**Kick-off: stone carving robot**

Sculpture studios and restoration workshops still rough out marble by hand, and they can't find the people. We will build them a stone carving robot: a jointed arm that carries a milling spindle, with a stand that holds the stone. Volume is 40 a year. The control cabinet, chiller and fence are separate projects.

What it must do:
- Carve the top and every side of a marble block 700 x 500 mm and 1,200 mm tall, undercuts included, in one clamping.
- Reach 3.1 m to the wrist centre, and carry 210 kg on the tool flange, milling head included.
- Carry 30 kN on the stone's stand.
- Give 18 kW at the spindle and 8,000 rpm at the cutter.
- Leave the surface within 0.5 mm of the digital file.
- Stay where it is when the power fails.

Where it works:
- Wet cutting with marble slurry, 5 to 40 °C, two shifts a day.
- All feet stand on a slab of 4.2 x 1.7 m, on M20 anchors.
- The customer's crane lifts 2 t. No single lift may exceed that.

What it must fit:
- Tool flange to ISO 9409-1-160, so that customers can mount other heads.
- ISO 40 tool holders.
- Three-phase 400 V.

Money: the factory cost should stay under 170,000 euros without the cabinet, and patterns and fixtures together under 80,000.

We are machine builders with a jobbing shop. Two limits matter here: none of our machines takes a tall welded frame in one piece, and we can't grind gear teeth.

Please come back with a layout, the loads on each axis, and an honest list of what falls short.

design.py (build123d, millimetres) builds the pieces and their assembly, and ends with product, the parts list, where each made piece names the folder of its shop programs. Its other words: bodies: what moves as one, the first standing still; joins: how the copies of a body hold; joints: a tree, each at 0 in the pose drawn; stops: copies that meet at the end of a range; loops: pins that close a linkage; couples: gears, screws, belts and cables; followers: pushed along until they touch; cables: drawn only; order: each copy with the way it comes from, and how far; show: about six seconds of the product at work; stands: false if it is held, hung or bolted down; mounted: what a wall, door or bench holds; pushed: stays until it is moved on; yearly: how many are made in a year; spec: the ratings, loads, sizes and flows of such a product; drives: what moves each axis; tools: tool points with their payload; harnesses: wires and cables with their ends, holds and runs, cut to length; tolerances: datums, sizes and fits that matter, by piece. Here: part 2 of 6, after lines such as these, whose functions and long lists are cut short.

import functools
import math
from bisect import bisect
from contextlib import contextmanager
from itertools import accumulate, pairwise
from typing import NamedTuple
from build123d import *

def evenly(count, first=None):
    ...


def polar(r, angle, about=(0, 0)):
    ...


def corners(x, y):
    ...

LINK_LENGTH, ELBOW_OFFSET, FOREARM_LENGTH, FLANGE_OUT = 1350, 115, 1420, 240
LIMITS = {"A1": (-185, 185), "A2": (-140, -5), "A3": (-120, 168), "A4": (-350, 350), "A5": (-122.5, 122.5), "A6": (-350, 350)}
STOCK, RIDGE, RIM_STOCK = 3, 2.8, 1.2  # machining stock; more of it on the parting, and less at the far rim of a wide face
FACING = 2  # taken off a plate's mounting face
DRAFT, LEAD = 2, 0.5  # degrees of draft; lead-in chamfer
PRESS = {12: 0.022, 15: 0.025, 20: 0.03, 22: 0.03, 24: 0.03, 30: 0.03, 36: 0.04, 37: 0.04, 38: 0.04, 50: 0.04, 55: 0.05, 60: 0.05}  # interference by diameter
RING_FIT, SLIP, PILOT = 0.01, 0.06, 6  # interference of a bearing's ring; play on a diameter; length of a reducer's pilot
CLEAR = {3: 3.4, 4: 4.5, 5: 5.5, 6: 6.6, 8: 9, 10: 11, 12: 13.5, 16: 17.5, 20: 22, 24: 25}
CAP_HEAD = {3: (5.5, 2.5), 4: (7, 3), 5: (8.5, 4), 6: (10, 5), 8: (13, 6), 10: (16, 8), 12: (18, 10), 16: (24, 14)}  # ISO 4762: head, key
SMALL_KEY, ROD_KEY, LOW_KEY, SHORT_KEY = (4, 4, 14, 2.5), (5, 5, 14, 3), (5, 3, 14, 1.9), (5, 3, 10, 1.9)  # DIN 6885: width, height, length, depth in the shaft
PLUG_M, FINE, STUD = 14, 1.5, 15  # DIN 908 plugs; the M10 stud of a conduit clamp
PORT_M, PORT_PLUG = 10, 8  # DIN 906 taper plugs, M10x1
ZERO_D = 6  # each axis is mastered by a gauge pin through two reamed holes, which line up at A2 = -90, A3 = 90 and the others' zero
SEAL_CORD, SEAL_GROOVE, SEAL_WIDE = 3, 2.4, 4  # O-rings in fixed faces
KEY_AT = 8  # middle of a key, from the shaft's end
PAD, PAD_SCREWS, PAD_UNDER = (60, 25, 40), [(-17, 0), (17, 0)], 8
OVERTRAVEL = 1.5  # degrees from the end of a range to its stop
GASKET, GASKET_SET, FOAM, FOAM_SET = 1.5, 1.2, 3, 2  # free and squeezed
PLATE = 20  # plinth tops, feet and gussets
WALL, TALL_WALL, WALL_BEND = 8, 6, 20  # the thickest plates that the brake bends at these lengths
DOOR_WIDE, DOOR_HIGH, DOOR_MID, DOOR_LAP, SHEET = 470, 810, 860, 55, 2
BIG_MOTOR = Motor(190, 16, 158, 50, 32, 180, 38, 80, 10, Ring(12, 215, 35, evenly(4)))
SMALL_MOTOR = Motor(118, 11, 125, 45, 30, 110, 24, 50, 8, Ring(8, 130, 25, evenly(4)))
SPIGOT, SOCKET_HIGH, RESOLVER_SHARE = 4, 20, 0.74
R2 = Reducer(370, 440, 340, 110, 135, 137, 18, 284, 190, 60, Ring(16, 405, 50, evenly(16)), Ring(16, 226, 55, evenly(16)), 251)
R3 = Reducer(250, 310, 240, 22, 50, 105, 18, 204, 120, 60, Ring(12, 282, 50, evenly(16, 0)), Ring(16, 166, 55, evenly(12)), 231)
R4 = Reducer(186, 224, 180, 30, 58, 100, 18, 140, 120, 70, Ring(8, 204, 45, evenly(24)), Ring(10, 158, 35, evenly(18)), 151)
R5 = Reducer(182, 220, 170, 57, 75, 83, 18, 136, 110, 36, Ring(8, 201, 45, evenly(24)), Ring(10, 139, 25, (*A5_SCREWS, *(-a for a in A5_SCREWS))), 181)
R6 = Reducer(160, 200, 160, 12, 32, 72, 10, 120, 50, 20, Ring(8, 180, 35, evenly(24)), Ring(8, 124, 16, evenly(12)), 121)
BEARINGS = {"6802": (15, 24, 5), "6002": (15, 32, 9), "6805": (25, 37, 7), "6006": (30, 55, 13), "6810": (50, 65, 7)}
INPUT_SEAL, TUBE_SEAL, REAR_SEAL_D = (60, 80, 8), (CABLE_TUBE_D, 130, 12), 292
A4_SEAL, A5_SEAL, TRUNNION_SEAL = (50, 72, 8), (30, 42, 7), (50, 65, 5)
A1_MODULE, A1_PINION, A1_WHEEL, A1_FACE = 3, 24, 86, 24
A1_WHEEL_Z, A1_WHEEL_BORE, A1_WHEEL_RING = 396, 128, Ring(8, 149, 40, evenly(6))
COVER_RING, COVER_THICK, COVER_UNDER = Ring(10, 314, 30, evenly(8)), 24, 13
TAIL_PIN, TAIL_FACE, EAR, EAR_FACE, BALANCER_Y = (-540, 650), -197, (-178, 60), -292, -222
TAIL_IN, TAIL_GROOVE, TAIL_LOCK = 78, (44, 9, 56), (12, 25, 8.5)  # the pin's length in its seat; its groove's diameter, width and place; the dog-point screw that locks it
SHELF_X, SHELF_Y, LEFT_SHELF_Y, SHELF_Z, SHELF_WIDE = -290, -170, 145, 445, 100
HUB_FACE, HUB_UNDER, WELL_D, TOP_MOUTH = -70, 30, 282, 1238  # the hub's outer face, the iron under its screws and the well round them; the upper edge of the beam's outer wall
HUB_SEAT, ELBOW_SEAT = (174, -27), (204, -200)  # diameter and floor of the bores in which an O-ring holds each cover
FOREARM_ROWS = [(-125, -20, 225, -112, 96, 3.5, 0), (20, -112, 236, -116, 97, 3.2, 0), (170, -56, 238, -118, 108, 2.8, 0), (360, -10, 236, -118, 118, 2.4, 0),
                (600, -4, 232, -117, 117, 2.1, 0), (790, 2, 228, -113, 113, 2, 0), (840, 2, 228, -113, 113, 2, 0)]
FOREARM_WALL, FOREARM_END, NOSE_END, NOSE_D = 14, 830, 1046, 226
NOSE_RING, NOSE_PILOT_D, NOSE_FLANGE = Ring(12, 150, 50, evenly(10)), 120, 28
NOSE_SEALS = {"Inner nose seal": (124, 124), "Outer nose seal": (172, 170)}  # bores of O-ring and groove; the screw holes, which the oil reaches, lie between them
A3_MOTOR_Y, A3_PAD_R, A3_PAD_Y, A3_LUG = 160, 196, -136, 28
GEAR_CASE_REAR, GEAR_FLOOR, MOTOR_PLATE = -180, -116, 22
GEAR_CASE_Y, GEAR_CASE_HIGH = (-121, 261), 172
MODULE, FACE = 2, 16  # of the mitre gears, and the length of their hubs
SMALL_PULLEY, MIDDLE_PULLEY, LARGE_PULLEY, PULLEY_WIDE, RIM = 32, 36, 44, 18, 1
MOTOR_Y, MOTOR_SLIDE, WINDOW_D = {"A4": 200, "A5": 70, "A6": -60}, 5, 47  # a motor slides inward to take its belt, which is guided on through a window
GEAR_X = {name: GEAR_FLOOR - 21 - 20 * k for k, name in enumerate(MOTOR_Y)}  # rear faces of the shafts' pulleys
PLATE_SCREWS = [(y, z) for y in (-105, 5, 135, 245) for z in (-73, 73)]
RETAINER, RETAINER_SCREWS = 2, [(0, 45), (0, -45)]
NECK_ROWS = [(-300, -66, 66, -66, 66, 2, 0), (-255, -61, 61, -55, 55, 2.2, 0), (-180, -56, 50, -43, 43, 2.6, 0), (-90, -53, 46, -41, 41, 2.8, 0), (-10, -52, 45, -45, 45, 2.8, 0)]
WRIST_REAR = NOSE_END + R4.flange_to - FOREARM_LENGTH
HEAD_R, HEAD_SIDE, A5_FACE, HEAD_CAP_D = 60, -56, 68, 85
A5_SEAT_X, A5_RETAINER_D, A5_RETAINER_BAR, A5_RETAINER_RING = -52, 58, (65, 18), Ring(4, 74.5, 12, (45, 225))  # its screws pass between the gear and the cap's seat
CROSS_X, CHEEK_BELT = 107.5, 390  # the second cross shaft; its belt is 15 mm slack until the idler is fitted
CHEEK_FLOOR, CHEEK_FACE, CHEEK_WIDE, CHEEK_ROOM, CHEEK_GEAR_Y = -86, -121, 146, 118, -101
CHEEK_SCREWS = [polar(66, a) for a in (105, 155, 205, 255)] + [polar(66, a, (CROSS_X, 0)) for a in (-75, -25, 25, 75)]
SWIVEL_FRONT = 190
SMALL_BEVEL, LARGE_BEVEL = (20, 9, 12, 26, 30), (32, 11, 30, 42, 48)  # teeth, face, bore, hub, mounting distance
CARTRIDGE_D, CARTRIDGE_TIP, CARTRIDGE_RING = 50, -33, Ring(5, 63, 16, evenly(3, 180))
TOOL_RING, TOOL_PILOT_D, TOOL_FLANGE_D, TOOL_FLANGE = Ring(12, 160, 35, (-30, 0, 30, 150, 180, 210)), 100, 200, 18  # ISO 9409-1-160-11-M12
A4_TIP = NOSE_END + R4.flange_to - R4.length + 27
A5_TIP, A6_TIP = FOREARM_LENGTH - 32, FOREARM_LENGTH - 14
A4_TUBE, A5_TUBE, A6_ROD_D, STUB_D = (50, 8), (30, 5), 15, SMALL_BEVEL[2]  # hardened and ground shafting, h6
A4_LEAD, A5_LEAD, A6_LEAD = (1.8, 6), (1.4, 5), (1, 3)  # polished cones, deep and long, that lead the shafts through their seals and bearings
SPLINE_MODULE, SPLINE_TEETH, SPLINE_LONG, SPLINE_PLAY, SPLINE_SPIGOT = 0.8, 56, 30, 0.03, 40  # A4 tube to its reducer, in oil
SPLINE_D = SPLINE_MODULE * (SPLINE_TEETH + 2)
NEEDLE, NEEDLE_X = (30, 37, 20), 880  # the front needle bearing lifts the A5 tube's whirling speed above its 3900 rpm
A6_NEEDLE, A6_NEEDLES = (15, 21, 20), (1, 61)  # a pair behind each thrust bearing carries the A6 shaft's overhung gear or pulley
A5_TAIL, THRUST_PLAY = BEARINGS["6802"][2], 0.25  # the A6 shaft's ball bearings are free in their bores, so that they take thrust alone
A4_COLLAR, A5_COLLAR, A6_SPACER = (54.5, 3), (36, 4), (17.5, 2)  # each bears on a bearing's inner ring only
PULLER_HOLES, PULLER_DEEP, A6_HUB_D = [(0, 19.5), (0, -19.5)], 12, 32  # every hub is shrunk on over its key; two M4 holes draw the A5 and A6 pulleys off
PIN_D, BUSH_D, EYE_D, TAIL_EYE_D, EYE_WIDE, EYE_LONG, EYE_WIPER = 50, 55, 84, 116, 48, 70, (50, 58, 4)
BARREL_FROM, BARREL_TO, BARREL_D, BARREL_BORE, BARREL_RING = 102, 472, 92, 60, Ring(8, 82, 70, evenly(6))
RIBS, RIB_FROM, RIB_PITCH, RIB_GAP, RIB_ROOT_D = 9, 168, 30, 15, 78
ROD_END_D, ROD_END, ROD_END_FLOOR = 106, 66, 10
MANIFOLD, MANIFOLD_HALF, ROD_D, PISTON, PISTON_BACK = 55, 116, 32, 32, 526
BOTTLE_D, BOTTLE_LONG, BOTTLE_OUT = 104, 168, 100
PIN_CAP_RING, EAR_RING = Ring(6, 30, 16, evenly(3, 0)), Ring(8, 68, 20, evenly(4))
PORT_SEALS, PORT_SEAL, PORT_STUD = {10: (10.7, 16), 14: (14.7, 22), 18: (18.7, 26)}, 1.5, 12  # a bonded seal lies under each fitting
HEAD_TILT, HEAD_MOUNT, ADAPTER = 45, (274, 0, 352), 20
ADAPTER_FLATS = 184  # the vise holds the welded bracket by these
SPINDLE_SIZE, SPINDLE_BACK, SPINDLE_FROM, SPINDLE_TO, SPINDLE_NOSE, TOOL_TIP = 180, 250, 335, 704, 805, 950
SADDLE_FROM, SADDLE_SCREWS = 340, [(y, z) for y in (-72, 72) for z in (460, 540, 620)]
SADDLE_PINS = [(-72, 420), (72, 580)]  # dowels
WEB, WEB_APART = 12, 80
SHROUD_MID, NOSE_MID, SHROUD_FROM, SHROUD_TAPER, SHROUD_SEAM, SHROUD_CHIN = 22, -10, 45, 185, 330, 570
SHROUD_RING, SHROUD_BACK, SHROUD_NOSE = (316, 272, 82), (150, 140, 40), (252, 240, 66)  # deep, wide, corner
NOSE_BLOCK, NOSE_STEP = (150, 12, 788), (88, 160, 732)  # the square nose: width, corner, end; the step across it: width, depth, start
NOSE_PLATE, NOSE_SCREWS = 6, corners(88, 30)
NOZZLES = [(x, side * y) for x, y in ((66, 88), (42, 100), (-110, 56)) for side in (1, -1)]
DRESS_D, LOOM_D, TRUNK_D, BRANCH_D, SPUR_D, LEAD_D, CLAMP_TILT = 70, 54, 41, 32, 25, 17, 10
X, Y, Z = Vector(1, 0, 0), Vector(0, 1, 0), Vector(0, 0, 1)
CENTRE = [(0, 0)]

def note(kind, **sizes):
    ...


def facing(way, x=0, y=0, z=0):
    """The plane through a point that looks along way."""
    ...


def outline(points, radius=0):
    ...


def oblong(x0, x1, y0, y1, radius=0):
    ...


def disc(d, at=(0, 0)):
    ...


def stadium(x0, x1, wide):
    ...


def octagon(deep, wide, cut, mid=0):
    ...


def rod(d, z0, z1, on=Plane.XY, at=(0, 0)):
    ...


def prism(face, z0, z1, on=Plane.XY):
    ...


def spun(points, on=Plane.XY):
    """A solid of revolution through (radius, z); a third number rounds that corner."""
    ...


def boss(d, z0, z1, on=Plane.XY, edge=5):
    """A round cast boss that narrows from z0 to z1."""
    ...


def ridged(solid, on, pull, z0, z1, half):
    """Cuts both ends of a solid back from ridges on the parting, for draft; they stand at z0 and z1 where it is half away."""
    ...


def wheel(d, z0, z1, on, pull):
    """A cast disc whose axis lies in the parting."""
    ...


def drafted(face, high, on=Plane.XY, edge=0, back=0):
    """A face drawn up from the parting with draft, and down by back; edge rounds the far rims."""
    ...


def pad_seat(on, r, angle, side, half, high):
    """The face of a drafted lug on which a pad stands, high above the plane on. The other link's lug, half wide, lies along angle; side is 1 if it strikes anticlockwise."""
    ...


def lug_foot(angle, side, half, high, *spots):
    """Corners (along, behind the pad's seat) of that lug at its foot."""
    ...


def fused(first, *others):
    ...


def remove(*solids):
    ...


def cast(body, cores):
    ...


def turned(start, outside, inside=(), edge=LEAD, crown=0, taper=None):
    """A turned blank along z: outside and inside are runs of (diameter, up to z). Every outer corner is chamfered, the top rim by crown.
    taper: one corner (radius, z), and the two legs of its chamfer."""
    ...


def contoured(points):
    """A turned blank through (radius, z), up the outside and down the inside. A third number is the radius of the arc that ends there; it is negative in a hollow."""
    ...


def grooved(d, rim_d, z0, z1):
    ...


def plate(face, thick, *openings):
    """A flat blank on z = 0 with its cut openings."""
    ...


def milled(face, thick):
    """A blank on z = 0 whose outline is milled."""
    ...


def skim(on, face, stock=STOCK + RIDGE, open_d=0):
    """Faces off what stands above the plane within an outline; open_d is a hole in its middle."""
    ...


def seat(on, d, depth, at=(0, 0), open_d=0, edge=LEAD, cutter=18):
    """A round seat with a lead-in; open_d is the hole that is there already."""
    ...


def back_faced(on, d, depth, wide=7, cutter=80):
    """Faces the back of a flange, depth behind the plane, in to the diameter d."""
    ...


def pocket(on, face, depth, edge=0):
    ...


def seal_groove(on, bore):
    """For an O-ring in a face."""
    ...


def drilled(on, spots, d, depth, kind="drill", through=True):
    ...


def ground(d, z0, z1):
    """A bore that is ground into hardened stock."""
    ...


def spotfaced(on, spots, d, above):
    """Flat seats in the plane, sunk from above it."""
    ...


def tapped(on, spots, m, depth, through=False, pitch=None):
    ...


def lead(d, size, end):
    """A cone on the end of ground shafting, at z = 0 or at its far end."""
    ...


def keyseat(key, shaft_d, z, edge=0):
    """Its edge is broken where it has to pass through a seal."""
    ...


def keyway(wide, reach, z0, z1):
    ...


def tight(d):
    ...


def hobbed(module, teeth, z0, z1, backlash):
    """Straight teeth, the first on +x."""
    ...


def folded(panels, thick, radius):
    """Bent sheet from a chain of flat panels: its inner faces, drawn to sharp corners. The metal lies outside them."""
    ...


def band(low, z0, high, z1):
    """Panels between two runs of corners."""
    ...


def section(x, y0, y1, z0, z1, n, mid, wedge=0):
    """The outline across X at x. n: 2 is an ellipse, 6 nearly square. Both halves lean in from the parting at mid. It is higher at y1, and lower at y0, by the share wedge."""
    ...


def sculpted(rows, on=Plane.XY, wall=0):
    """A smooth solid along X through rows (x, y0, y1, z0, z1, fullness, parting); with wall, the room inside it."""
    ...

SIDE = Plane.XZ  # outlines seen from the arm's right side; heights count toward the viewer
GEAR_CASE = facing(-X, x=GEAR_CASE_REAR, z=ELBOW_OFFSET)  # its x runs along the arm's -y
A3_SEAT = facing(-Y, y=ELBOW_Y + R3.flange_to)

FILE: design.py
A3_STOPS = [(180 + limit + side * OVERTRAVEL, side, A3_LUG, -A3_PAD_Y) for limit, side in zip(LIMITS["A3"], (-1, 1))]
A3_PADS = [pad_seat(SIDE, A3_PAD_R, *stop) for stop in A3_STOPS]
FOREARM_PAD, JIB_SCREWS, FOREARM_POSTS = 244, [(-85, 0), (-15, 0)], [(290, 0), (455, 0)]
CASE_POST = facing(Z, GEAR_FLOOR - 12, 150, ELBOW_OFFSET + 90.4)
CASE_PILOTS = [(-y, z) for y, z in PLATE_SCREWS[-3:]]  # these go through, for the screws of the boring fixture
WINDOWS, WINDOW_TOP = [((GEAR_CASE_REAR + GEAR_FLOOR) / 2, y) for y in MOTOR_Y.values()], ELBOW_OFFSET + GEAR_CASE_HIGH / 2


def belt_room(grown=0, up=1):
    """Its outline on the belt case's face."""
    return oblong(14 - GEAR_CASE_Y[1] - grown, grown - 27 - GEAR_CASE_Y[0], up * (-52 - grown), up * (60 + grown), 30 + grown)


def make_forearm():
    """The elbow drum, the wrist motors' belt case behind it, and the tube that carries the wrist."""
    y0, y1 = GEAR_CASE_Y
    along, half = facing(X, z=ELBOW_OFFSET), GEAR_CASE_HIGH / 2 + 9
    ends, between = [lug_foot(*stop, (158, 0), (236, 0), (230, 22)) for stop in A3_STOPS], sum(LIMITS["A3"]) / 2
    stop_block = drafted(outline([*ends[0], *ends[1][::-1], polar(163, between)], 6), 14 - A3_PAD_Y, SIDE)
    body = fused(ridged(sculpted(FOREARM_ROWS, SIDE), along, Y, -121, FOREARM_END + STOCK, NOSE_D / 2),
                 boss(R3.flange_d + 8, 0, STOCK - A3_SEAT.origin.Y, facing(-Y)), spun([(0, 0), (162.6, 0), (158, 14, 10), (100, 40), (0, 40)], facing(Y)),
                 drafted(oblong(-99, 99, -99, 99, 22), A3_MOTOR_Y + STOCK, facing(Y), 4),
                 ridged(drafted(oblong(GEAR_CASE_REAR - 30, GEAR_FLOOR + 19, ELBOW_OFFSET - half, ELBOW_OFFSET + half, 16), 2 - y0, SIDE, 6, y1 + 2),
                        along, Y, GEAR_CASE_REAR - RIM_STOCK, 0, y1 - 20),
                 stop_block,
                 *(wheel(44, 215, FOREARM_PAD - 0.5, facing(Z, x=x), Y) for x, _ in JIB_SCREWS + FOREARM_POSTS))
    room = [(-88, -20, 228, -108, 92, 3.2, 0), (20, -98, 232, -110, 94, 3.2, 0), (170, -56, 232, -116, 104, 2.8, 0), (360, -10, 232, -118, 118, 2.4, 0), FOREARM_ROWS[4], (800, *FOREARM_ROWS[5][1:])]
    core = fused(sculpted(room, SIDE, FOREARM_WALL).cut(rod(R3.flange_d - 6, 63, 170, SIDE), stop_block & rod(600, 72, 170, SIDE)), rod(NOSE_PILOT_D - 10, 760, 920, along),
                 spun([(0, -170), (113, -170), (113, -62), (138, -62, 10), (138, -4, 20), (82, 10), (82, A3_MOTOR_Y - 24, 12), (31, A3_MOTOR_Y - 24), (31, 210), (0, 210)], facing(Y)))
    core = core.cut(prism(oblong(GEAR_CASE_REAR, GEAR_FLOOR + 9, ELBOW_OFFSET - 69, ELBOW_OFFSET + 69, 9), -20, 80, SIDE))
    front, motor = along.offset(FOREARM_END), facing(Y, y=A3_MOTOR_Y)
    deep = GEAR_FLOOR - GEAR_CASE_REAR
    with BuildPart() as forearm:
        cast(body, [core, prism(belt_room(), 0.6 - deep, 60, GEAR_CASE)])
        skim(A3_SEAT, disc(R3.flange_d + 12), 24, open_d=210)
        seat(A3_SEAT, R3.rear_d, R3.length - R3.flange_to + 3, open_d=215)
        tapped(A3_SEAT, R3.case_ring.spots, 12, 25)
        for on in A3_PADS:
            tapped(on, PAD_SCREWS, 6, 14)
        skim(motor, oblong(-97, 97, -97, 97, 9), STOCK)
        seat(motor, BIG_MOTOR.spigot_d, SPIGOT + 1, open_d=55)
        seat(motor.offset(-SPIGOT - 1), INPUT_SEAL[1], 16, open_d=55)
        tapped(motor, BIG_MOTOR.ring.spots, 12, 22)
        skim(front, disc(NOSE_D + 6), open_d=100)
        seat(front, NOSE_PILOT_D, PILOT + 1, open_d=100)
        tapped(front, NOSE_RING.spots, 12, 30, True)
        skim(GEAR_CASE, oblong(-y1 - 4, 4 - y0, -half - 2, half + 2))
        skim(GEAR_CASE.offset(-deep), disc(102), 1)
        seat(GEAR_CASE.offset(-deep), 59, 34, edge=0)
        seat(GEAR_CASE.offset(-deep), BEARINGS["6810"][1] - RING_FIT, BEARINGS["6810"][2], open_d=59)
        drilled(GEAR_CASE, CASE_PILOTS, 6.6, deep + 19)
        tapped(GEAR_CASE, [(-y, z) for y, z in PLATE_SCREWS], 8, 20)
        tapped(GEAR_CASE.offset(-deep), RETAINER_SCREWS, 4, 12)
        for at in WINDOWS:
            skim(Plane.XY.offset(WINDOW_TOP), disc(WINDOW_D + 20, at), 28)
            seat(Plane.XY.offset(WINDOW_TOP), WINDOW_D, 35, at)
        tapped(Plane.XY.offset(FOREARM_PAD), JIB_SCREWS + FOREARM_POSTS, 10, 16)
        tapped(CASE_POST, CENTRE, 10, 17)
    return forearm.part


NOSE_PLUGS = [facing(-Y, y=4 - NOSE_D / 2, z=z) for z in (120, 160)]


def make_wrist_housing():
    """The tube between the forearm and the A4 reducer, whose oil it holds; z = 0 lies on the forearm's end."""
    long = NOSE_END - FOREARM_END
    with BuildPart() as housing:
        turned(-PILOT, [(NOSE_PILOT_D - SLIP, 0), (NOSE_D, long)], [(A4_SEAL[1], A4_SEAL[2] - PILOT), (60, NOSE_FLANGE), (R4.rear_d, long)], edge=1)
        drilled(facing(-Z), NOSE_RING.spots, CLEAR[12], NOSE_FLANGE)
        for _, groove in NOSE_SEALS.values():
            seal_groove(facing(-Z), groove)
        for on in NOSE_PLUGS:
            spotfaced(on, CENTRE, 26, 5)
            tapped(on, CENTRE, PLUG_M, 20, True, FINE)
        tapped(Plane.XY.offset(long), R4.case_ring.spots, 8, 20)
    return housing.part


A4_ZERO, A5_DOWEL = [(82, 0)], [(R5.output_ring.d / 2, 0)]
HEAD_PORTS = [facing(Z * s, z=s * HEAD_R) for s in (1, -1)]  # fresh grease goes in at one and drives the old out at the other


def make_wrist_body():
    """The slim neck that A4 turns. Its round head holds two bevel pairs in grease and is bolted to the A5 reducer's output."""
    along, across = facing(X), facing(Y)
    body = fused(sculpted(NECK_ROWS), wheel(HEAD_CAP_D + 12, 0, HEAD_R - 1, along, Z),
                 ridged(spun([(0, -330), (91, -330), (91, WRIST_REAR + 21, 3), (64, WRIST_REAR + 25, 5), (52, WRIST_REAR + 50), (0, WRIST_REAR + 50)], along), along, Z, WRIST_REAR - STOCK, 0, 91),
                 ridged(spun([(0, HEAD_SIDE - 6), (HEAD_R, HEAD_SIDE - 6, 12), (HEAD_R, A5_FACE - 17, 5), (89, A5_FACE - 13, 3), (89, 80), (0, 80)], across), across, Z, HEAD_SIDE - STOCK, A5_FACE + STOCK, 89))
    core = fused(spun([(0, -110), (26, -109), (26, -40), (48, -39, 6), (48, 120), (0, 121)], across),
                 spun([(0, -380), (52, -379), (52, -292, 20), (33, -190, 20), (31, -76, 5), (0, -74)], along), rod(48, -80, 0, along), rod(HEAD_CAP_D - 8, 0, 110, along))
    rear, side, front = facing(-X, x=WRIST_REAR), facing(-Y, y=HEAD_SIDE), along.offset(HEAD_R - 4)
    with BuildPart() as wrist:
        cast(body, [core])
        for on, reducer, thick in ((rear, R4, 20), (across.offset(A5_FACE), R5, 12)):
            ring = reducer.output_ring
            skim(on, disc(186), open_d=85)
            seat(on, reducer.pilot_d, PILOT + 1, open_d=85)
            drilled(on, ring.spots, CLEAR[ring.m], thick)
            back_faced(on, ring.d - CAP_HEAD[ring.m][0] - 2, thick)
        skim(side, disc(2 * HEAD_R + 2), open_d=45)
        seat(side, BEARINGS["6810"][1] - RING_FIT, TRUNNION_SEAL[2] + BEARINGS["6810"][2], open_d=48)
        seat(side, 59, 18, open_d=48, edge=0)
        skim(front, disc(HEAD_CAP_D + 20), open_d=58)
        seat(front, HEAD_CAP_D, 25, open_d=58)
        seat(nest := along.offset(A5_SEAT_X + 20), A5_RETAINER_D + 2, 20, open_d=28, edge=0)
        pocket(nest, retainer_bar(1), 20)
        seat(along.offset(A5_SEAT_X), BEARINGS["6006"][1] - RING_FIT, BEARINGS["6006"][2], open_d=44, cutter=16)
        tapped(along.offset(A5_SEAT_X), A5_RETAINER_RING.spots, 4, 12)
        drilled(across.offset(A5_FACE), A5_DOWEL, 12.2, 12)
        drilled(along.offset(WRIST_REAR + 20), A4_ZERO, ZERO_D, 20, "ream")
        for on in HEAD_PORTS:
            tapped(on, CENTRE, PORT_M, 13, True, 1)
    return wrist.part


FORK_ROWS = [(0, -128, 128, -104, 104, 6, 0, 0.25), (40, -128, 124, -102, 102, 5.4, 0, 0.22), (90, -124, 112, -100, 100, 3.6, 0, 0.12), (135, -114, 104, -100, 100, 2.4, 0, 0.04),
             (170, -104, 101, -101, 101, 2, 0, 0), (200, -101, 101, -101, 101, 2, 0, 0)]  # with the wedge toward the drum
FORK_GAP = [(0, -58, 70, 78, 14), (35, -60, 72, 86, 21), (70, -63, 74, 102, 34), (100, -67, 77, 127, 48), (130, -74, 81, 158, 62)]  # height, both sides, floor and its corners
A5_DRUM_D, A5_DRUM_TOP, FORK_EDGE = R5.flange_d + 14, A5_FACE + R5.flange_to - 1, 10
CHEEK_SIDE = facing(-Y, y=CHEEK_FACE)
CROSS_SPOTS = [(0, 0), (CROSS_X, 0)]
IDLER_D, IDLER_AT, IDLER_THROW = 50, (CROSS_X / 2, 24.7), 3.5
IDLER_SCREW = [(IDLER_AT[0] + IDLER_THROW, IDLER_AT[1])]
A5_ZERO = facing(Z, y=A5_FACE + 14, z=A5_DRUM_D / 2 + 3)
DRUM_PILOTS = R5.case_ring.spots[9:15]  # these go through, for the screws of the boring fixture
BOWL_PORTS = [facing(Z * s, 142, z=s * 99.5) for s in (1, -1)]  # grease in and out


def fork_skin():
    """One U, from the drum round the A6 reducer's bowl to the cheek. Its gap opens toward both sides, so that the neck swings through."""
    front = sculpted(FORK_ROWS)
    heel = Face(section(*FORK_ROWS[0])) & prism(oblong(-200, 200, 0, 200), -1, 1, facing(X))
    skin = fused(front, Solid.revolve(heel, 180, Axis((0, 0, 0), -Y)))
    gap = Solid.make_loft([(Pos(0, 0, z) * oblong(-200, x, y0, y1, r)).outer_wire() for z, y0, y1, x, r in FORK_GAP])
    fork = skin.cut(gap, other := gap.mirror(Plane.XY))
    return fork.fillet(FORK_EDGE, [edge for edge in fork.edges() if all(shape.shell().distance_to(edge @ 0.5) < 0.01 for shape in (skin, gap if edge.center().Z > 0 else other))])

def make_swivel_housing():
    """The fork that A5 turns: a drum for its reducer, a rounded cheek for the A6 belt, and between them the bowl for the A6 reducer."""
    along, across = facing(X), facing(Y)
    drum_face, r = across.offset(A5_FACE + R5.flange_from), CHEEK_WIDE / 2
    cheek = prism(stadium(0, CROSS_X, CHEEK_WIDE), 80, 130, SIDE)
    body = fused(ridged(fork_skin(), along, Z, -200, SWIVEL_FRONT + STOCK, 100), wheel(A5_DRUM_D, 90, A5_DRUM_TOP + STOCK, across, Z), ridged(cheek, SIDE, Z, 84, STOCK - CHEEK_FACE, r))
    back_wall = prism(outline([(60, -38), (93, -38), (83, 0), (93, 38), (60, 38)]), -40, 40, SIDE)  # follows the floor of the gap
    bowl = fused(spun([(0, 84), (24, 84.5, 4), (33, 100, 10), (33, 152), (R6.rear_d / 2 - 4, 152, 4), (R6.rear_d / 2 - 4, 260), (0, 262)], along).cut(back_wall),
                 sculpted([(104, -62, 92, -58, 58, 3.2, 0), (122, -66, 90, -74, 74, 3, 0), (140, -68, 85, -81, 81, 2.5, 0), (160, -68, 77, -74, 74, 2.2, 0)]).cut(rod(CARTRIDGE_D + 20, 30, 90, SIDE, CROSS_SPOTS[1])),
                 prism(stadium(0, CROSS_X, CHEEK_ROOM - 2 * STOCK), STOCK - CHEEK_FLOOR, 170, SIDE), rod(CARTRIDGE_D - 8, 0, 100, SIDE, CROSS_SPOTS[1]))
    rim, front, floor = across.offset(A5_DRUM_TOP), along.offset(SWIVEL_FRONT), facing(-Y, y=CHEEK_FLOOR)
    cores = [spun([(0, 50), (R5.body_d / 2 - 4, 50), (R5.body_d / 2 - 4, A5_DRUM_TOP - 14), (R5.flange_d / 2 - 3, A5_DRUM_TOP - 14, 4), (R5.flange_d / 2 - 3, 200), (0, 200)], across), bowl]
    with BuildPart() as swivel:
        cast(body, cores)
        skim(rim, disc(A5_DRUM_D + 4), open_d=205)
        seat(rim, R5.flange_d + 2, A5_DRUM_TOP - drum_face.origin.Y, open_d=165, edge=0)
        seat(drum_face, R5.body_d, 81, open_d=168)
        drilled(drum_face, DRUM_PILOTS, 6.6, R5.flange_from)
        tapped(drum_face, R5.case_ring.spots, 8, 20)
        skim(front, disc(R6.flange_d + 8), open_d=140)
        seat(front, R6.rear_d, R6.length - R6.flange_to + 1, open_d=116)
        tapped(front, R6.case_ring.spots, 8, 17)
        skim(CHEEK_SIDE, oblong(-r - 2, CROSS_X + r + 2, -r - 2, r + 2))
        pocket(CHEEK_SIDE, stadium(0, CROSS_X, CHEEK_ROOM), CHEEK_FLOOR - CHEEK_FACE)
        for at, deep in zip(CROSS_SPOTS, (30, 68)):
            seat(floor, CARTRIDGE_D + SLIP, deep, at)
            tapped(floor, [(at[0] + x, y) for x, y in CARTRIDGE_RING.spots], 5, 11)
        tapped(floor, IDLER_SCREW, 8, 18)
        tapped(CHEEK_SIDE, CHEEK_SCREWS, 5, 12)
        drilled(A5_ZERO, CENTRE, ZERO_D, 30, "ream")
        for on in BOWL_PORTS:
            tapped(on.offset(3), CENTRE, PORT_M, 26, True, 1)
    return swivel.part


# ======== Gears, shafts and covers

# The shop grinds no teeth, so this pair is finish-hobbed on its ground bores from tempered bar and never quenched
A1_HUB, A1_BACKLASH = 30, 0.03


def motor_keyway(motor, long):
    keyway(motor.key, motor.shaft_d / 2 + 3.3, 0, long)


def make_a1_pinion():
    long = A1_HUB + A1_FACE + 2
    with BuildPart() as gear:
        turned(0, [(60, A1_HUB), (A1_MODULE * (A1_PINION + 2), long)], [(tight(BIG_MOTOR.shaft_d), long)])
        motor_keyway(BIG_MOTOR, long)
        hobbed(A1_MODULE, A1_PINION, A1_HUB, long, A1_BACKLASH)
    return gear.part


def make_a1_centre_gear():
    with BuildPart() as gear:
        turned(0, [(A1_MODULE * (A1_WHEEL + 2), A1_FACE)], [(A1_WHEEL_BORE, A1_FACE)])
        drilled(Plane.XY.offset(A1_FACE), A1_WHEEL_RING.spots, CLEAR[8], A1_FACE)
        hobbed(A1_MODULE, A1_WHEEL, 0, A1_FACE, A1_BACKLASH)
    return gear.part


A5_FROM, A6_FROM = GEAR_X["A5"] - A5_TAIL, GEAR_X["A6"] - A5_TAIL - A6_LEAD[1]
A4_TUBE_LONG, A5_TUBE_LONG, A6_ROD_LONG = A4_TIP - SPLINE_LONG - GEAR_X["A4"], A5_TIP - A5_FROM, A6_TIP - A6_FROM
SHORT_KEY_AT, ROD_KEY_AT, NEEDLE_SEAT_D = FACE - SHORT_KEY[2] / 2, A6_LEAD[1] + PULLEY_WIDE / 2, NEEDLE[1] - 2 * RING_FIT


def tube(d, wall, long):
    with BuildPart() as length:
        with BuildSketch():
            Circle(d / 2)
            Circle(d / 2 - wall, mode=Mode.SUBTRACT)
        extrude(amount=long)
    return length.part


def make_a4_tube():
    """Its rear bearing locates it; its front end floats."""
    (d, wall), (_, nest_d, nest), front = A4_TUBE, NEEDLE, NEEDLE_X - GEAR_X["A4"]
    with BuildPart() as shaft:
        add(tube(d, wall, A4_TUBE_LONG))
        lead(d, A4_LEAD, A4_TUBE_LONG)
        keyseat(LOW_KEY, d, KEY_AT)
        for end, deep in ((facing(-Z), nest), (Plane.XY.offset(A4_TUBE_LONG), A4_TUBE_LONG - front)):
            drilled(end, CENTRE, nest_d - 0.5, deep, through=False)
        ground(NEEDLE_SEAT_D, 0, nest)
        ground(NEEDLE_SEAT_D, front, A4_TUBE_LONG)
    return shaft.part


def make_a4_spline():
    """Shrunk into the A4 tube, where it holds 220 N m; its teeth slide in the reducer's input."""
    with BuildPart() as stub:
        turned(-SPLINE_SPIGOT, [(NEEDLE_SEAT_D + PRESS[NEEDLE[1]], 0), (SPLINE_D, SPLINE_LONG)], [(A5_TUBE[0] + 2, SPLINE_LONG)], crown=1.5)
        hobbed(SPLINE_MODULE, SPLINE_TEETH, 0, SPLINE_LONG, SPLINE_PLAY)
    return stub.part


def make_a5_tube():
    """One piece. The bearing behind its gear locates it; it floats in the needle bearings as the arm warms."""
    d, wall = A5_TUBE
    nests = (A6_NEEDLE[1] - 2 * RING_FIT, A5_TAIL + A6_NEEDLES[1] + A6_NEEDLE[2]), (BEARINGS["6802"][1] + THRUST_PLAY, A5_TAIL)
    with BuildPart() as shaft:
        add(tube(d, wall, A5_TUBE_LONG))
        lead(d, A5_LEAD, 0)
        keyseat(LOW_KEY, d, A5_TAIL + KEY_AT, LEAD)
        keyseat(SHORT_KEY, d, A5_TUBE_LONG - SHORT_KEY_AT)
        for nest_d, nest in nests:
            for end, z in ((facing(-Z), 0), (Plane.XY.offset(A5_TUBE_LONG), A5_TUBE_LONG - nest)):
                drilled(end, CENTRE, round(4 * nest_d - 2) / 4, nest - 0.45, through=False)
                ground(nest_d, z, z + nest)
    return shaft.part


def make_a6_shaft():
    """The needles run on its hardened skin. Its gear and its pulley hold it between the two thrust bearings in the A5 tube."""
    with BuildPart() as shaft:
        extrude(disc(A6_ROD_D), A6_ROD_LONG, dir=Z)
        lead(A6_ROD_D, A6_LEAD, 0)
        keyseat(ROD_KEY, A6_ROD_D, ROD_KEY_AT, 0.7)
        keyseat(ROD_KEY, A6_ROD_D, A6_ROD_LONG - KEY_AT)
    return shaft.part


def collar(d, wide, bore):
    with BuildPart() as ring:
        turned(0, [(d, wide)], [(bore, wide)], edge=0)
    return ring.part


def make_a4_collar():
    return collar(*A4_COLLAR, tight(A4_TUBE[0]))


def make_a5_collar():
    return collar(*A5_COLLAR, tight(A5_TUBE[0]))


def make_a6_spacer():
    """It takes the gear's thrust, and is lapped at assembly to set the mesh."""
    return collar(*A6_SPACER, A6_ROD_D + SLIP)


def retainer_bar(play=0):
    long, wide = A5_RETAINER_BAR
    return Rot(0, 0, A5_RETAINER_RING.angles[0]) * stadium(-long / 2, long / 2, wide + play)


def make_a5_retainer():
    """Holds the outer ring of the A5 tube's bearing against its shoulder in the wrist body."""
    with BuildSketch() as shape:
        Circle(A5_RETAINER_D / 2)
        add(retainer_bar())
    return flat_piece(shape.face(), RETAINER, disc(48), *holes(4, A5_RETAINER_RING.spots))


def make_bearing_retainer():
    """Holds the outer ring of the A4 tube's bearing in the forearm."""
    return flat_piece(disc(100), RETAINER, disc(61), *holes(4, RETAINER_SCREWS))


CARTRIDGE_FLANGE = 8
CROSS_BEARINGS = (-CARTRIDGE_TIP, CARTRIDGE_FLANGE - CHEEK_FLOOR - 3 - BEARINGS["6002"][2])
CROSS_FROM, CROSS_TO = FOREARM_LENGTH - A6_TIP, PULLEY_WIDE - CHEEK_GEAR_Y
CROSS_KEYS = (CROSS_FROM + KEY_AT, CROSS_TO - KEY_AT)


def make_cross_shaft():
    """z = 0 is the apex of its bevel gear."""
    bore, _, wide = BEARINGS["6002"]
    with BuildPart() as shaft:
        turned(CROSS_FROM, [(STUB_D, SMALL_BEVEL[4]), (bore + RING_FIT, CROSS_BEARINGS[0] + wide), (19, CROSS_BEARINGS[1]), (bore + RING_FIT, -CHEEK_GEAR_Y), (STUB_D, CROSS_TO)])
        for z in CROSS_KEYS:
            keyseat(SMALL_KEY, STUB_D, z)
    return shaft.part


def make_bearing_cartridge():
    """Carries a cross shaft; the one on A5 is also the trunnion of the wrist's support bearing."""
    end = CARTRIDGE_FLANGE - CHEEK_FLOOR
    with BuildPart() as cartridge:
        turned(-CARTRIDGE_TIP, [(CARTRIDGE_D + RING_FIT, -CHEEK_FLOOR), (76, end)], [(BEARINGS["6002"][1] - RING_FIT, end - 3), (27, end)])
        drilled(Plane.XY.offset(end), CARTRIDGE_RING.spots, CLEAR[5], CARTRIDGE_FLANGE)
    return cartridge.part


IDLER_FROM = CHEEK_FLOOR - CHEEK_GEAR_Y + 2
IDLER_TOP, IDLER_SEAT = IDLER_FROM + 2 * BEARINGS["6805"][2], 24


def make_idler_post():
    """A pin spanner turns it about its off-centre screw to tension the cheek belt, and holds it while the screw is tightened."""
    top, spot = Plane.XY.offset(IDLER_TOP), [(IDLER_THROW, 0)]
    with BuildPart() as post:
        turned(0, [(32, IDLER_FROM - 3), (28, IDLER_FROM), (BEARINGS["6805"][0] + RING_FIT, IDLER_TOP)])
        drilled(top, spot, CLEAR[8], IDLER_TOP)
        spotfaced(Plane.XY.offset(IDLER_SEAT), spot, 14, IDLER_TOP - IDLER_SEAT)
        drilled(top, [(-5.5, 7), (-5.5, -7)], 3.1, 5, through=False)
    return post.part


def make_idler_roller():
    """Runs on the belt's back; its rim keeps the belt on the pulleys."""
    with BuildPart() as roller:
        turned(IDLER_FROM - 1.5, [(IDLER_D, IDLER_TOP + 2), (IDLER_D + 6, IDLER_TOP + 3.5)], [(BEARINGS["6805"][1] - RING_FIT, IDLER_TOP), (34, IDLER_TOP + 3.5)], edge=0.3)
    return roller.part


def counterbored(on, spots, m, thick, under):
    drilled(on, spots, CLEAR[m], thick)
    spotfaced(on.offset(under - thick), spots, CAP_HEAD[m][0] + 2, thick - under)


CHEEK_COVER, CHEEK_PLUGS = 16, [(0, 0), (CROSS_X / 2, 30)]  # the dry belt is looked at through these


def make_cheek_cover():
    top = Plane.XY.offset(CHEEK_COVER)
    with BuildPart() as cover:
        milled(stadium(0, CROSS_X, CHEEK_WIDE), CHEEK_COVER)
        rounded(cover, 12)
        counterbored(top, CHEEK_SCREWS, 5, CHEEK_COVER, 5)
        tapped(top, CHEEK_PLUGS, PLUG_M, CHEEK_COVER, True, FINE)
    return cover.part


def make_cheek_gasket():
    return flat_piece(stadium(0, CROSS_X, CHEEK_WIDE - 1), GASKET, stadium(0, CROSS_X, CHEEK_ROOM + 1), *holes(5, CHEEK_SCREWS))


def rounded(builder, radius):
    fillet(builder.faces().sort_by(Axis.Z)[-1].outer_wire().edges(), radius)
    note("round_over", radius=radius)


A5_COVER, A5_COVER_UNDER = 20, 10
A5_PLUGS = [facing(Z, 0, y, A5_COVER) for y in (-62, 62)]


def make_a5_cover():
    r, bore, deep = A5_DRUM_D / 2, (R5.rear_d + SLIP) / 2, R5.length - R5.flange_to + 1
    with BuildPart() as cover:
        contoured([(r - LEAD, 0), (r, LEAD), (r, A5_COVER - 10), (r - 10, A5_COVER, 10), (0, A5_COVER), (0, deep), (bore, deep), (bore, LEAD), (bore + LEAD, 0)])
        counterbored(Plane.XY.offset(A5_COVER), R5.case_ring.spots, 8, A5_COVER, A5_COVER_UNDER)
        for on in A5_PLUGS:
            tapped(on, CENTRE, PORT_M, 12, True, 1)
    return cover.part


COVER_SEAL_AT, COVER_PLUGS = 8, [(0, 125), (0, -125)]  # oil is pumped in at one plug and let out at the other


def make_motor_flange():
    """Closes the back of an A2 or table reducer and carries its motor."""
    top = Plane.XY.offset(COVER_THICK)
    with BuildPart() as flange:
        turned(-4, [(R2.core_d - SLIP, 0), (R2.rear_d, COVER_THICK)],
               [(INPUT_SEAL[0] + 6, COVER_SEAL_AT), (INPUT_SEAL[1], COVER_THICK - SPIGOT - 1), (BIG_MOTOR.spigot_d, COVER_THICK)], edge=1)
        counterbored(top, COVER_RING.spots, 10, COVER_THICK, COVER_UNDER)
        tapped(top, BIG_MOTOR.ring.spots, 12, COVER_THICK + 4, True)
        tapped(top, COVER_PLUGS, PLUG_M, COVER_THICK + 4, True, FINE)
    return flange.part


COVER_GROOVE = (5, 4, 8)  # an O-ring's groove: how much smaller than the bore, from and to
COVER_VENT = (3, 11, 20)  # diameter, height and depth of a hole beside that groove, by which the air behind a cover breathes through the gap in its seat


def cover_groove(bore):
    less, z0, z1 = COVER_GROOVE
    grooved(bore - less, bore, z0, z1)


def cover_vent(bore):
    d, z, deep = COVER_VENT
    drilled(facing(-Y, y=-bore / 2, z=z), CENTRE, d, deep)


def make_hub_cover():
    """A smooth dish over the screws of the link arm's hub, flush with its face. z = 0 lies on the floor of its seat."""
    (d, floor), rim = HUB_SEAT, WELL_D / 2 - 3
    r, high = d / 2 - 0.1, floor - HUB_FACE - 1
    with BuildPart() as cover:
        contoured([(r - 1.5, 0), (r, 1.5), (r, 21), (rim - 10, 21), (rim, 29), (rim, high - 1), (rim - 1, high), (rim - 5, high), (45, 19, -185), (0, 19), (0, 13), (r - 9, 13), (r - 9, 0.5), (r - 8.5, 0)])
        cover_groove(d)
        cover_vent(d)
    return cover.part


def make_elbow_cover():
    """The crown of the link arm's head, over the screws of the A3 reducer."""
    r = ELBOW_SEAT[0] / 2 - 0.1
    with BuildPart() as cover:
        contoured([(r - 1.5, 0), (r, 1.5), (r, 15), (12, 42, 165), (0, 42), (0, 16), (r - 22, 16), (r - 8, 0)])
        cover_groove(ELBOW_SEAT[0])
        cover_vent(ELBOW_SEAT[0])
    return cover.part


MOTOR_HOLE_D = 76


def make_motor_plate():
    """Closes the belt room. Each wrist motor slides in its seat to take and tension its belt; the gaskets lie in recesses, so that metal bears on metal."""
    top, half = Plane.XY.offset(MOTOR_PLATE), GEAR_CASE_HIGH / 2
    with BuildPart() as motor_plate:
        milled(oblong(-GEAR_CASE_Y[1], -GEAR_CASE_Y[0], -half, half, 10), MOTOR_PLATE)
        for y in MOTOR_Y.values():
            seat(top, MOTOR_HOLE_D, MOTOR_PLATE, (-y, 0), edge=0)
            pocket(top, stadium(*sorted(math.copysign(abs(y) + slide, -y) for slide in (1, -MOTOR_SLIDE)), SMALL_MOTOR.spigot_d), SPIGOT + FOAM_SET)
        pocket(facing(-Z), belt_room(7, -1), FOAM_SET)
        seat(facing(-Z), A6_HUB_D + 4, GEAR_CASE_REAR - A6_FROM + 3, edge=0)
        tapped(top, [(x - y, z) for y in MOTOR_Y.values() for x, z in SMALL_MOTOR.ring.spots], 8, MOTOR_PLATE, True)
        drilled(top, [(-y, z) for y, z in PLATE_SCREWS], CLEAR[8], MOTOR_PLATE)
    return motor_plate.part


def make_plate_gasket():
    return flat_piece(belt_room(6.7), FOAM, belt_room())


def make_motor_gasket():
    return flat_piece(disc(SMALL_MOTOR.spigot_d - 6), FOAM, disc(MOTOR_HOLE_D + 8))


TOOL_DOWEL, TOOL_RECESS, TOOL_UNDER, A6_ZERO = [polar(TOOL_RING.d / 2, 90)], 7, 7, [(0, -92)]


def make_tool_flange():
    """ISO 9409-1-160-11-M12; z = 0 lies on the reducer's output."""
    top = Plane.XY.offset(TOOL_FLANGE)
    with BuildPart() as flange:
        turned(0, [(TOOL_FLANGE_D, TOOL_FLANGE)], [(R6.pilot_d, TOOL_FLANGE - TOOL_RECESS), (TOOL_PILOT_D, TOOL_FLANGE)], edge=1)
        counterbored(top, R6.output_ring.spots, 8, TOOL_FLANGE, TOOL_UNDER)
        drilled(top, A6_ZERO, ZERO_D, TOOL_FLANGE, "ream")
        tapped(top, [polar(TOOL_RING.d / 2, a) for a in evenly(12, 90)[1:]], 12, TOOL_FLANGE, True)
        drilled(top, TOOL_DOWEL, round(tight(12), 2), TOOL_FLANGE, "ream")
    return flange.part


# ======== Balancer

EYE_STUD, BOTTLE_M, BARREL_RELIEF = 26, 18, BARREL_BORE + 1
RUN_OUT = (24.5, 4)  # a counterbore takes the end of each M24x2 thread, so that the joint seats on its shoulder
CAP_M, LOCK_NUT = 36, (55, 18)  # the cap's stud seats on no shoulder, so it alone bears the bending from the tail bush's friction; flats and height of its thin nut
STUD_TIP, TAIL_EYE_LONG = EYE_LONG - EYE_STUD, 66  # from the pin
CAP_THREAD = TAIL_EYE_LONG - STUD_TIP + LOCK_NUT[1] + 1


def eye_nipple(d):
    return facing(Vector(polar(1, 120)), *polar(d / 2, 120), EYE_WIDE / 2)


def eye_thread(long):
    """The end of an eye's shank, and the depth of the thread in it."""
    return facing(X, long, z=EYE_WIDE / 2), long - STUD_TIP + 3


def balancer_eye(d, shank, long, m):
    """The pin runs along z and the shank along x."""
    end, deep = eye_thread(long)
    with BuildSketch() as shape:
        Circle(d / 2)
        Rectangle(long, shank, align=(Align.MIN, Align.CENTER))
        fillet(shape.vertices().filter_by_position(Axis.X, 10, d / 2), 12)
    with BuildPart() as eye:
        milled(shape.face(), EYE_WIDE)
        seat(Plane.XY.offset(EYE_WIDE), BUSH_D, EYE_WIDE)
        for side in (Plane.XY.offset(EYE_WIDE), facing(-Z)):
            seat(side, *EYE_WIPER[1:], open_d=BUSH_D)
        tapped(end, CENTRE, m, deep, pitch=2)
        if m < RUN_OUT[0]:
            drilled(end, CENTRE, *RUN_OUT, through=False)
        else:
            seat(end, m - 2, deep + 4, edge=0)  # the thread's core is milled, so that no drill's point reaches the bush
        tapped(eye_nipple(d), CENTRE, 8, (d - BUSH_D) / 2 + 1, True, 1)
    return eye.part


def make_rod_eye():
    return balancer_eye(EYE_D, 48, EYE_LONG, 24)


def make_tail_eye():
    return balancer_eye(TAIL_EYE_D, 80, TAIL_EYE_LONG, CAP_M)


def make_cylinder_cap():
    """A lock nut on its stud holds the accumulators upright."""
    with BuildPart() as cap:
        turned(STUD_TIP, [(CAP_M, BARREL_FROM - 15), (BARREL_D, BARREL_FROM), (BARREL_RELIEF - 0.3, BARREL_FROM + 15)], edge=1.5,
               taper=((BARREL_D / 2, BARREL_FROM - 15), 14, 8))
        note("thread", d=CAP_M, pitch=2, z0=STUD_TIP, z1=STUD_TIP + CAP_THREAD)
    return cap.part


BREATHER = facing(X, BARREL_D / 2, z=BARREL_FROM + 35)  # vents the room behind the piston


def make_barrel():
    with BuildPart() as barrel:
        turned(BARREL_FROM, [(BARREL_D, BARREL_TO - 28), (98, BARREL_TO)], [(BARREL_RELIEF, BARREL_FROM + 42), (BARREL_BORE, BARREL_TO - SEAL_GROOVE), (BARREL_BORE + 9, BARREL_TO)],
               taper=((BARREL_BORE / 2, BARREL_TO - SEAL_GROOVE), 1.3, 5))  # 15 degrees lead the piston's seal in
        for k in range(RIBS):
            grooved(RIB_ROOT_D, BARREL_D, RIB_FROM + k * RIB_PITCH, RIB_FROM + k * RIB_PITCH + RIB_GAP)
        tapped(Plane.XY.offset(BARREL_TO), BARREL_RING.spots, 8, 18)
        tapped(BREATHER, CENTRE, 8, (BARREL_D - BARREL_RELIEF) / 2 + 1.5, True, 1)
    return barrel.part


ROD_LONG, ROD_STUD = PISTON_BACK - EYE_LONG + EYE_STUD, EYE_STUD + ROD_END_FLOOR
ROD_CHROME, ROD_RA = 0.03, 0.2  # hard chrome a side; roughness of the sealing face in microns, under the chrome and on it
ROD_GROUND_D = ROD_D - 2 * ROD_CHROME


def make_piston_rod():
    """Induction-hardened shafting, threaded in its soft core. Its sealing face is ground under size; polished hard chrome brings it to the seals' size, h8."""
    with BuildPart() as piston_rod:
        turned(0, [(24, PISTON), (ROD_GROUND_D, ROD_LONG - ROD_STUD), (24, ROD_LONG)], edge=1.5)
        note("thread", d=24, pitch=2, z0=0, z1=PISTON - 3)
        note("thread", d=24, pitch=2, z0=ROD_LONG, z1=ROD_LONG - EYE_STUD - 3)
    return piston_rod.part


def make_rod_end():
    """A cup that the eye clamps to the rod's shoulder. It keeps slurry off the rod, and passes over the manifold's screws."""
    r, bore, floor = ROD_END_D / 2, ROD_END_D / 2 - 4, ROD_END - ROD_END_FLOOR
    with BuildPart() as cup:
        contoured([(r - 1, 0), (r, 1), (r, ROD_END - 14), (r - 14, ROD_END, 14), (12.75, ROD_END), (12.25, ROD_END - LEAD), (12.25, floor), (bore - 8, floor), (bore, floor - 8), (bore, LEAD), (bore + LEAD, 0)])
    return cup.part


PISTON_SEAL, PISTON_SEAL_AT, PISTON_CROWN = (50, BARREL_BORE, 7), 12, 24


def make_piston():
    """Bronze, so that it is its own guide. Its thread is blind, so that no oil passes the seal by."""
    d, _, wide = PISTON_SEAL
    with BuildPart() as piston:
        turned(-PISTON_CROWN, [(BARREL_BORE - 0.1, PISTON)], edge=1)
        grooved(d, BARREL_BORE, PISTON_SEAL_AT, PISTON_SEAL_AT + wide + 1)
        tapped(Plane.XY.offset(PISTON), CENTRE, 24, PISTON + 3, pitch=2)
        drilled(Plane.XY.offset(PISTON), CENTRE, *RUN_OUT, through=False)
    return piston.part


GALLERY_Z, GLAND_ROOM, ROD_SEAL, BACK_UP_RING, ROD_WIPER = 19, 27, (ROD_D, 40, 7), (ROD_D, 40, 2), (ROD_D, 40, 4)
GUIDE_SPIGOT, GUIDE_SEAT, GUIDE_NOSE, SEAL_FLOOR = 14, 10, 33, 43  # from the manifold's rear face
GALLERY_ENDS = [facing(X * s, s * MANIFOLD_HALF, z=GALLERY_Z) for s in (1, -1)]
GAUGE_PORT = facing(-Y, -70, -22, GALLERY_Z)
BOTTLE_SPOTS = [(BOTTLE_OUT, 0), (-BOTTLE_OUT, 0)]
GALLERY_TAP = MANIFOLD_HALF - BOTTLE_OUT + 4  # the plugs' threads run out past the accumulators' ports


def make_rod_guide():
    """Carries the rod on the oil side of its seal. Its spigot centres the manifold in the barrel, its nose closes the seal's groove, and the oil passes through its six holes."""
    with BuildPart() as guide:
        turned(-GUIDE_SPIGOT, [(BARREL_BORE - SLIP, 0), (BARREL_BORE + PRESS[BARREL_BORE], GUIDE_SEAT), (ROD_SEAL[1] - 0.4, GUIDE_NOSE)], [(ROD_D + 0.08, GUIDE_NOSE)])
        drilled(facing(-Z, z=-GUIDE_SPIGOT), [polar(23.5, a) for a in evenly(6)], 6, GUIDE_SPIGOT + GUIDE_SEAT)
    return guide.part


def make_manifold():
    """Closes the barrel round the rod, and leads the oil from the rod side to both accumulators."""
    with BuildSketch() as shape:
        Circle(50)
        RectangleRounded(2 * MANIFOLD_HALF, 44, 6)
        fillet(shape.vertices().filter_by_position(Axis.X, -50, 50), 12)
    rear, tap_drill = facing(-Z), PLUG_M - FINE
    run_out = GALLERY_TAP + 2 * FINE + 0.3 * tap_drill
    with BuildPart() as block:
        milled(shape.face(), MANIFOLD)
        seat(rear, ROD_D + 0.4, MANIFOLD, edge=0)
        seat(rear, BARREL_BORE - 6, GLAND_ROOM, open_d=ROD_D, edge=0)
        seat(rear, BARREL_BORE, GUIDE_SEAT, open_d=BARREL_BORE - 6)
        seat(rear.offset(-GLAND_ROOM), ROD_SEAL[1], SEAL_FLOOR - GLAND_ROOM, open_d=ROD_D)
        seat(Plane.XY.offset(MANIFOLD), ROD_WIPER[1], ROD_WIPER[2], open_d=ROD_D)
        drilled(rear, BARREL_RING.spots, CLEAR[8], MANIFOLD)
        tapped(rear, BOTTLE_SPOTS, BOTTLE_M, PORT_STUD + 1, pitch=FINE)
        drilled(rear, BOTTLE_SPOTS, 8, GALLERY_Z - 1)
        drilled(GAUGE_PORT, CENTRE, 5, 21)
        for end in GALLERY_ENDS:
            drilled(end, CENTRE, 10, MANIFOLD_HALF - 20)
            tapped(end, CENTRE, PLUG_M, GALLERY_TAP, pitch=FINE)
            remove(end.location * spun([(0, 0), (tap_drill / 2, 0), (tap_drill / 2, -run_out), (0, -run_out - 0.3 * tap_drill)]))
        tapped(GAUGE_PORT, CENTRE, 10, 11, pitch=1)
    return block.part


JOURNAL = EYE_WIDE + 2
EAR_REACH, EAR_FLANGE, PIN_CAP = BALANCER_Y + JOURNAL / 2 - EAR_FACE, 8, 6


def make_tail_pin():
    """It has no shoulder where it bends most; it is pressed to the floor of its seat and locked there by its groove."""
    d, wide, deep = TAIL_GROOVE
    with BuildPart() as pin:
        turned(-TAIL_IN, [(PIN_D + PRESS[PIN_D], 0), (PIN_D - SLIP, JOURNAL)], edge=1)
        grooved(d, PIN_D, -deep - wide / 2, wide / 2 - deep)
        tapped(Plane.XY.offset(JOURNAL), PIN_CAP_RING.spots, 6, 12)
    return pin.part


def make_ear_pin():
    with BuildPart() as pin:
        turned(-EAR_FLANGE, [(EYE_D, 0), (PIN_D - SLIP, EAR_REACH)], edge=1)
        drilled(facing(-Z, z=-EAR_FLANGE), EAR_RING.spots, CLEAR[8], EAR_FLANGE)
        tapped(Plane.XY.offset(EAR_REACH), PIN_CAP_RING.spots, 6, 12)
    return pin.part


def flat_piece(face, thick, *openings):
    with BuildPart() as piece:
        plate(face, thick, *openings)
    return piece.part


def holes(m, spots):
    return [disc(CLEAR[m], at) for at in spots]


def make_pin_cap():
    return flat_piece(disc(72), PIN_CAP, *holes(6, PIN_CAP_RING.spots))


# ======== Milling head

MOUNT = Plane(HEAD_MOUNT, Y, (-math.sin(math.radians(HEAD_TILT)), 0, math.cos(math.radians(HEAD_TILT))))
SADDLE_X, SADDLE_TO, WATER_RING = SPINDLE_SIZE / 2 + PLATE - FACING, 685, 16
WEB_ENDS = [(p.X, p.Z) for p in (MOUNT.from_local_coords((0, v, ADAPTER)) for v in (64, -64))]
WEB_SLOPE = math.dist(WEB_ENDS[1], (SADDLE_X, SADDLE_TO))

def make_adapter_disc():
    top = Plane.XY.offset(ADAPTER)
    with BuildPart() as adapter:
        turned(1 - TOOL_RECESS, [(TOOL_PILOT_D + 1, -1), (TOOL_FLANGE_D - 2, ADAPTER)], [(50, ADAPTER)], edge=1.5)
        for way in (X, -X):
            skim(facing(way, z=ADAPTER / 2).offset(ADAPTER_FLATS / 2), oblong(-55, 55, -16, 16, 9), (TOOL_FLANGE_D - ADAPTER_FLATS) / 2)
        skim(facing(-Z), disc(TOOL_FLANGE_D) - disc(TOOL_PILOT_D - SLIP), TOOL_RECESS - 1)
        drilled(top, A6_ZERO, ZERO_D + 1, ADAPTER)
        drilled(top, TOOL_RING.spots, CLEAR[12], ADAPTER)
        drilled(top, TOOL_DOWEL, 12.02, ADAPTER, "ream")
    return adapter.part


def make_saddle():
    """x runs across the spindle and y along it."""
    half, tongue = SPINDLE_SIZE / 2, WEB_APART / 2 + WEB
    side = [(half, SADDLE_FROM), (half, 636), (tongue, SADDLE_TO)]
    with BuildPart() as saddle:
        plate(outline(side + [(-x, y) for x, y in side[::-1]]), PLATE)
        drilled(Plane.XY.offset(PLATE), SADDLE_SCREWS, CLEAR[12], PLATE)
        drilled(Plane.XY.offset(PLATE), SADDLE_PINS, round(tight(12), 2), PLATE, "ream")
        skim(facing(-Z, z=FACING), oblong(-half - 10, half + 10, -SADDLE_TO - 10, 10 - SADDLE_FROM), FACING)
    return saddle.part


def make_bracket_web():
    return flat_piece(outline([(SADDLE_X, SADDLE_FROM + 8), (188, SADDLE_FROM + 8), *WEB_ENDS, (SADDLE_X, SADDLE_TO)]), WEB)


def make_bracket_strip():
    return flat_piece(oblong(20, WEB_SLOPE - 6, -WEB_APART / 2, WEB_APART / 2), WALL)


def half_ring(size, mid=0):
    """From the middle of the flange side round to the middle of the back."""
    ring = octagon(*size, mid)
    return [(ring[0][0], 0), *ring[:4], (ring[3][0], 0)]


def sheet_piece(panels, thick=SHEET, radius=3):
    with BuildPart() as piece:
        folded(panels, thick, radius)
    return piece.part


HOOD_SCREW_Z, HOOD_SCREW_X = SHROUD_SEAM - 8, (-45, 45)
GROMMET_D, GROMMET = 20, facing(X, SHROUD_RING[0] / 2 + SHEET, 24, SHROUD_TAPER + 22)


def make_hood_cone():
    return sheet_piece(band(half_ring(SHROUD_BACK), SHROUD_FROM, half_ring(SHROUD_RING), SHROUD_TAPER))


def make_hood_band():
    with BuildPart() as half:
        folded(band(half_ring(SHROUD_RING), SHROUD_TAPER, half_ring(SHROUD_RING), SHROUD_SEAM - 0.5), SHEET, 3)
        remove(*(rod(CLEAR[5], -200, 0, SIDE, (x, HOOD_SCREW_Z)) for x in HOOD_SCREW_X))
        remove(rod(GROMMET_D, -SHEET, 0, GROMMET))
    return half.part


FITTING_SCREWS = corners(41, 41)


def make_hood_cap():
    deep, wide, cut = SHROUD_BACK
    with BuildPart() as cap:
        plate(outline(octagon(deep, wide, cut), 4), NOSE_PLATE, disc(DRESS_D))
        tapped(Plane.XY.offset(NOSE_PLATE), FITTING_SCREWS, 5, NOSE_PLATE, True)
    return cap.part


def on_panel(panel, across, along):
    """The outside of a shroud panel, at these shares of its width and length."""
    a, b, c, d = map(Vector, panel)
    low, high = a + (b - a) * across, d + (c - d) * across
    return Plane(low + (high - low) * along, b - a, (b - a).cross(d - a) * math.copysign(1, a.Y)).offset(SHEET)


SIDE_PANELS = band(half_ring(SHROUD_RING, SHROUD_MID)[1:], 0, half_ring(SHROUD_RING, SHROUD_MID)[1:], SHROUD_CHIN - SHROUD_SEAM)
SIDE_COVER, SIDE_COVER_SCREWS = on_panel(SIDE_PANELS[0], 0.5, 0.5), corners(42, 102) + [(42, 0), (-42, 0)]


def make_shroud_side():
    with BuildPart() as side:
        folded(SIDE_PANELS, SHEET, 3)
        remove(prism(outline(corners(32, 92), 10), -SHEET, 0, SIDE_COVER))
        tapped(SIDE_COVER, SIDE_COVER_SCREWS, 3, SHEET, True)
    return side.part


def make_shroud_cover():
    """The saddle's screws are looked at, and slurry is rinsed out, behind it."""
    return flat_piece(outline(corners(52, 112), 6), SHEET, *holes(3, SIDE_COVER_SCREWS))


def chin_panels(side):
    return [[(x, side * y, z) for x, y, z in panel] for panel in band(half_ring(SHROUD_RING, SHROUD_MID)[1:], SHROUD_CHIN, half_ring(SHROUD_NOSE, NOSE_MID)[1:], SPINDLE_TO)]


RING_SHARE = WATER_RING / (SPINDLE_TO - SHROUD_CHIN)
CHIN_SCREWS = {side: [on_panel(chin_panels(side)[k], across, 1 - RING_SHARE / 2) for k, across in ((0, 0.35), (0, 0.75), (2, 0.4))] for side in (1, -1)}  # into the spindle's water ring


def chin(side):
    with BuildPart() as half:
        folded(chin_panels(side), SHEET, 3)
        remove(*(rod(CLEAR[5], -SHEET - 1, 1, on) for on in CHIN_SCREWS[side]))
    return half.part


def make_left_chin():
    return chin(1)


def make_right_chin():
    return chin(-1)


def make_nose_plate():
    opening = fused(outline(corners(NOSE_BLOCK[0] / 2 + 1, NOSE_BLOCK[0] / 2 + 1), NOSE_BLOCK[1] + 1), outline(corners(NOSE_STEP[0] / 2 + 1, NOSE_STEP[1] / 2 + 1), 3)).face()
    return flat_piece(outline(octagon(*SHROUD_NOSE, NOSE_MID), 4), NOSE_PLATE, opening, *holes(8, NOSE_SCREWS), *holes(10, NOZZLES))


BULKHEAD_SCREWS = corners(66, 66)


def make_bulkhead():
    deep, wide, cut = SHROUD_RING
    with BuildPart() as bulkhead:
        plate(outline(octagon(deep - 1, wide, cut + 1, SHROUD_MID), 8), PLATE, disc(164))
        drilled(Plane.XY.offset(PLATE), BULKHEAD_SCREWS, CLEAR[8], PLATE)
        for side in (1, -1):
            tapped(facing(Y * side, SHROUD_MID, side * wide / 2, HOOD_SCREW_Z - SPINDLE_FROM + PLATE), [(x, 0) for x in HOOD_SCREW_X], 5, 12)
    return bulkhead.part


# ======== Brackets and boxes on the arm

BRACKET, JIB_Y, JIB_EYE = 6, -26, (268, 546)
SHELF_CLAMPS = [(SHELF_X + 10, -312), (SHELF_X + 10, -422)]


def make_jib():
    z = FOREARM_PAD + BRACKET
    arm = [(-125, z, 0), (15, z, 0), (15, z + 30, 0), (0, 330, 90), (70, 484, 130), (288, 524, 16), (288, 566, 16), (20, 556, 190), (-125, 330, 160)]  # corners and their radii
    with BuildPart() as jib:
        folded([[(-125, 26, z), (15, 26, z), (15, JIB_Y, z), (-125, JIB_Y, z)], [(x, JIB_Y, z) for x, z, _ in arm]], BRACKET, 8)
        for x, high, radius in arm[3:]:
            fillet(jib.edges().filter_by(Axis.Y).sort_by_distance((x, JIB_Y, high))[0], radius)
        remove(*(rod(CLEAR[10], 0, z, at=at) for at in JIB_SCREWS), rod(CLEAR[10], 0, 60, SIDE, JIB_EYE))
    return jib.part
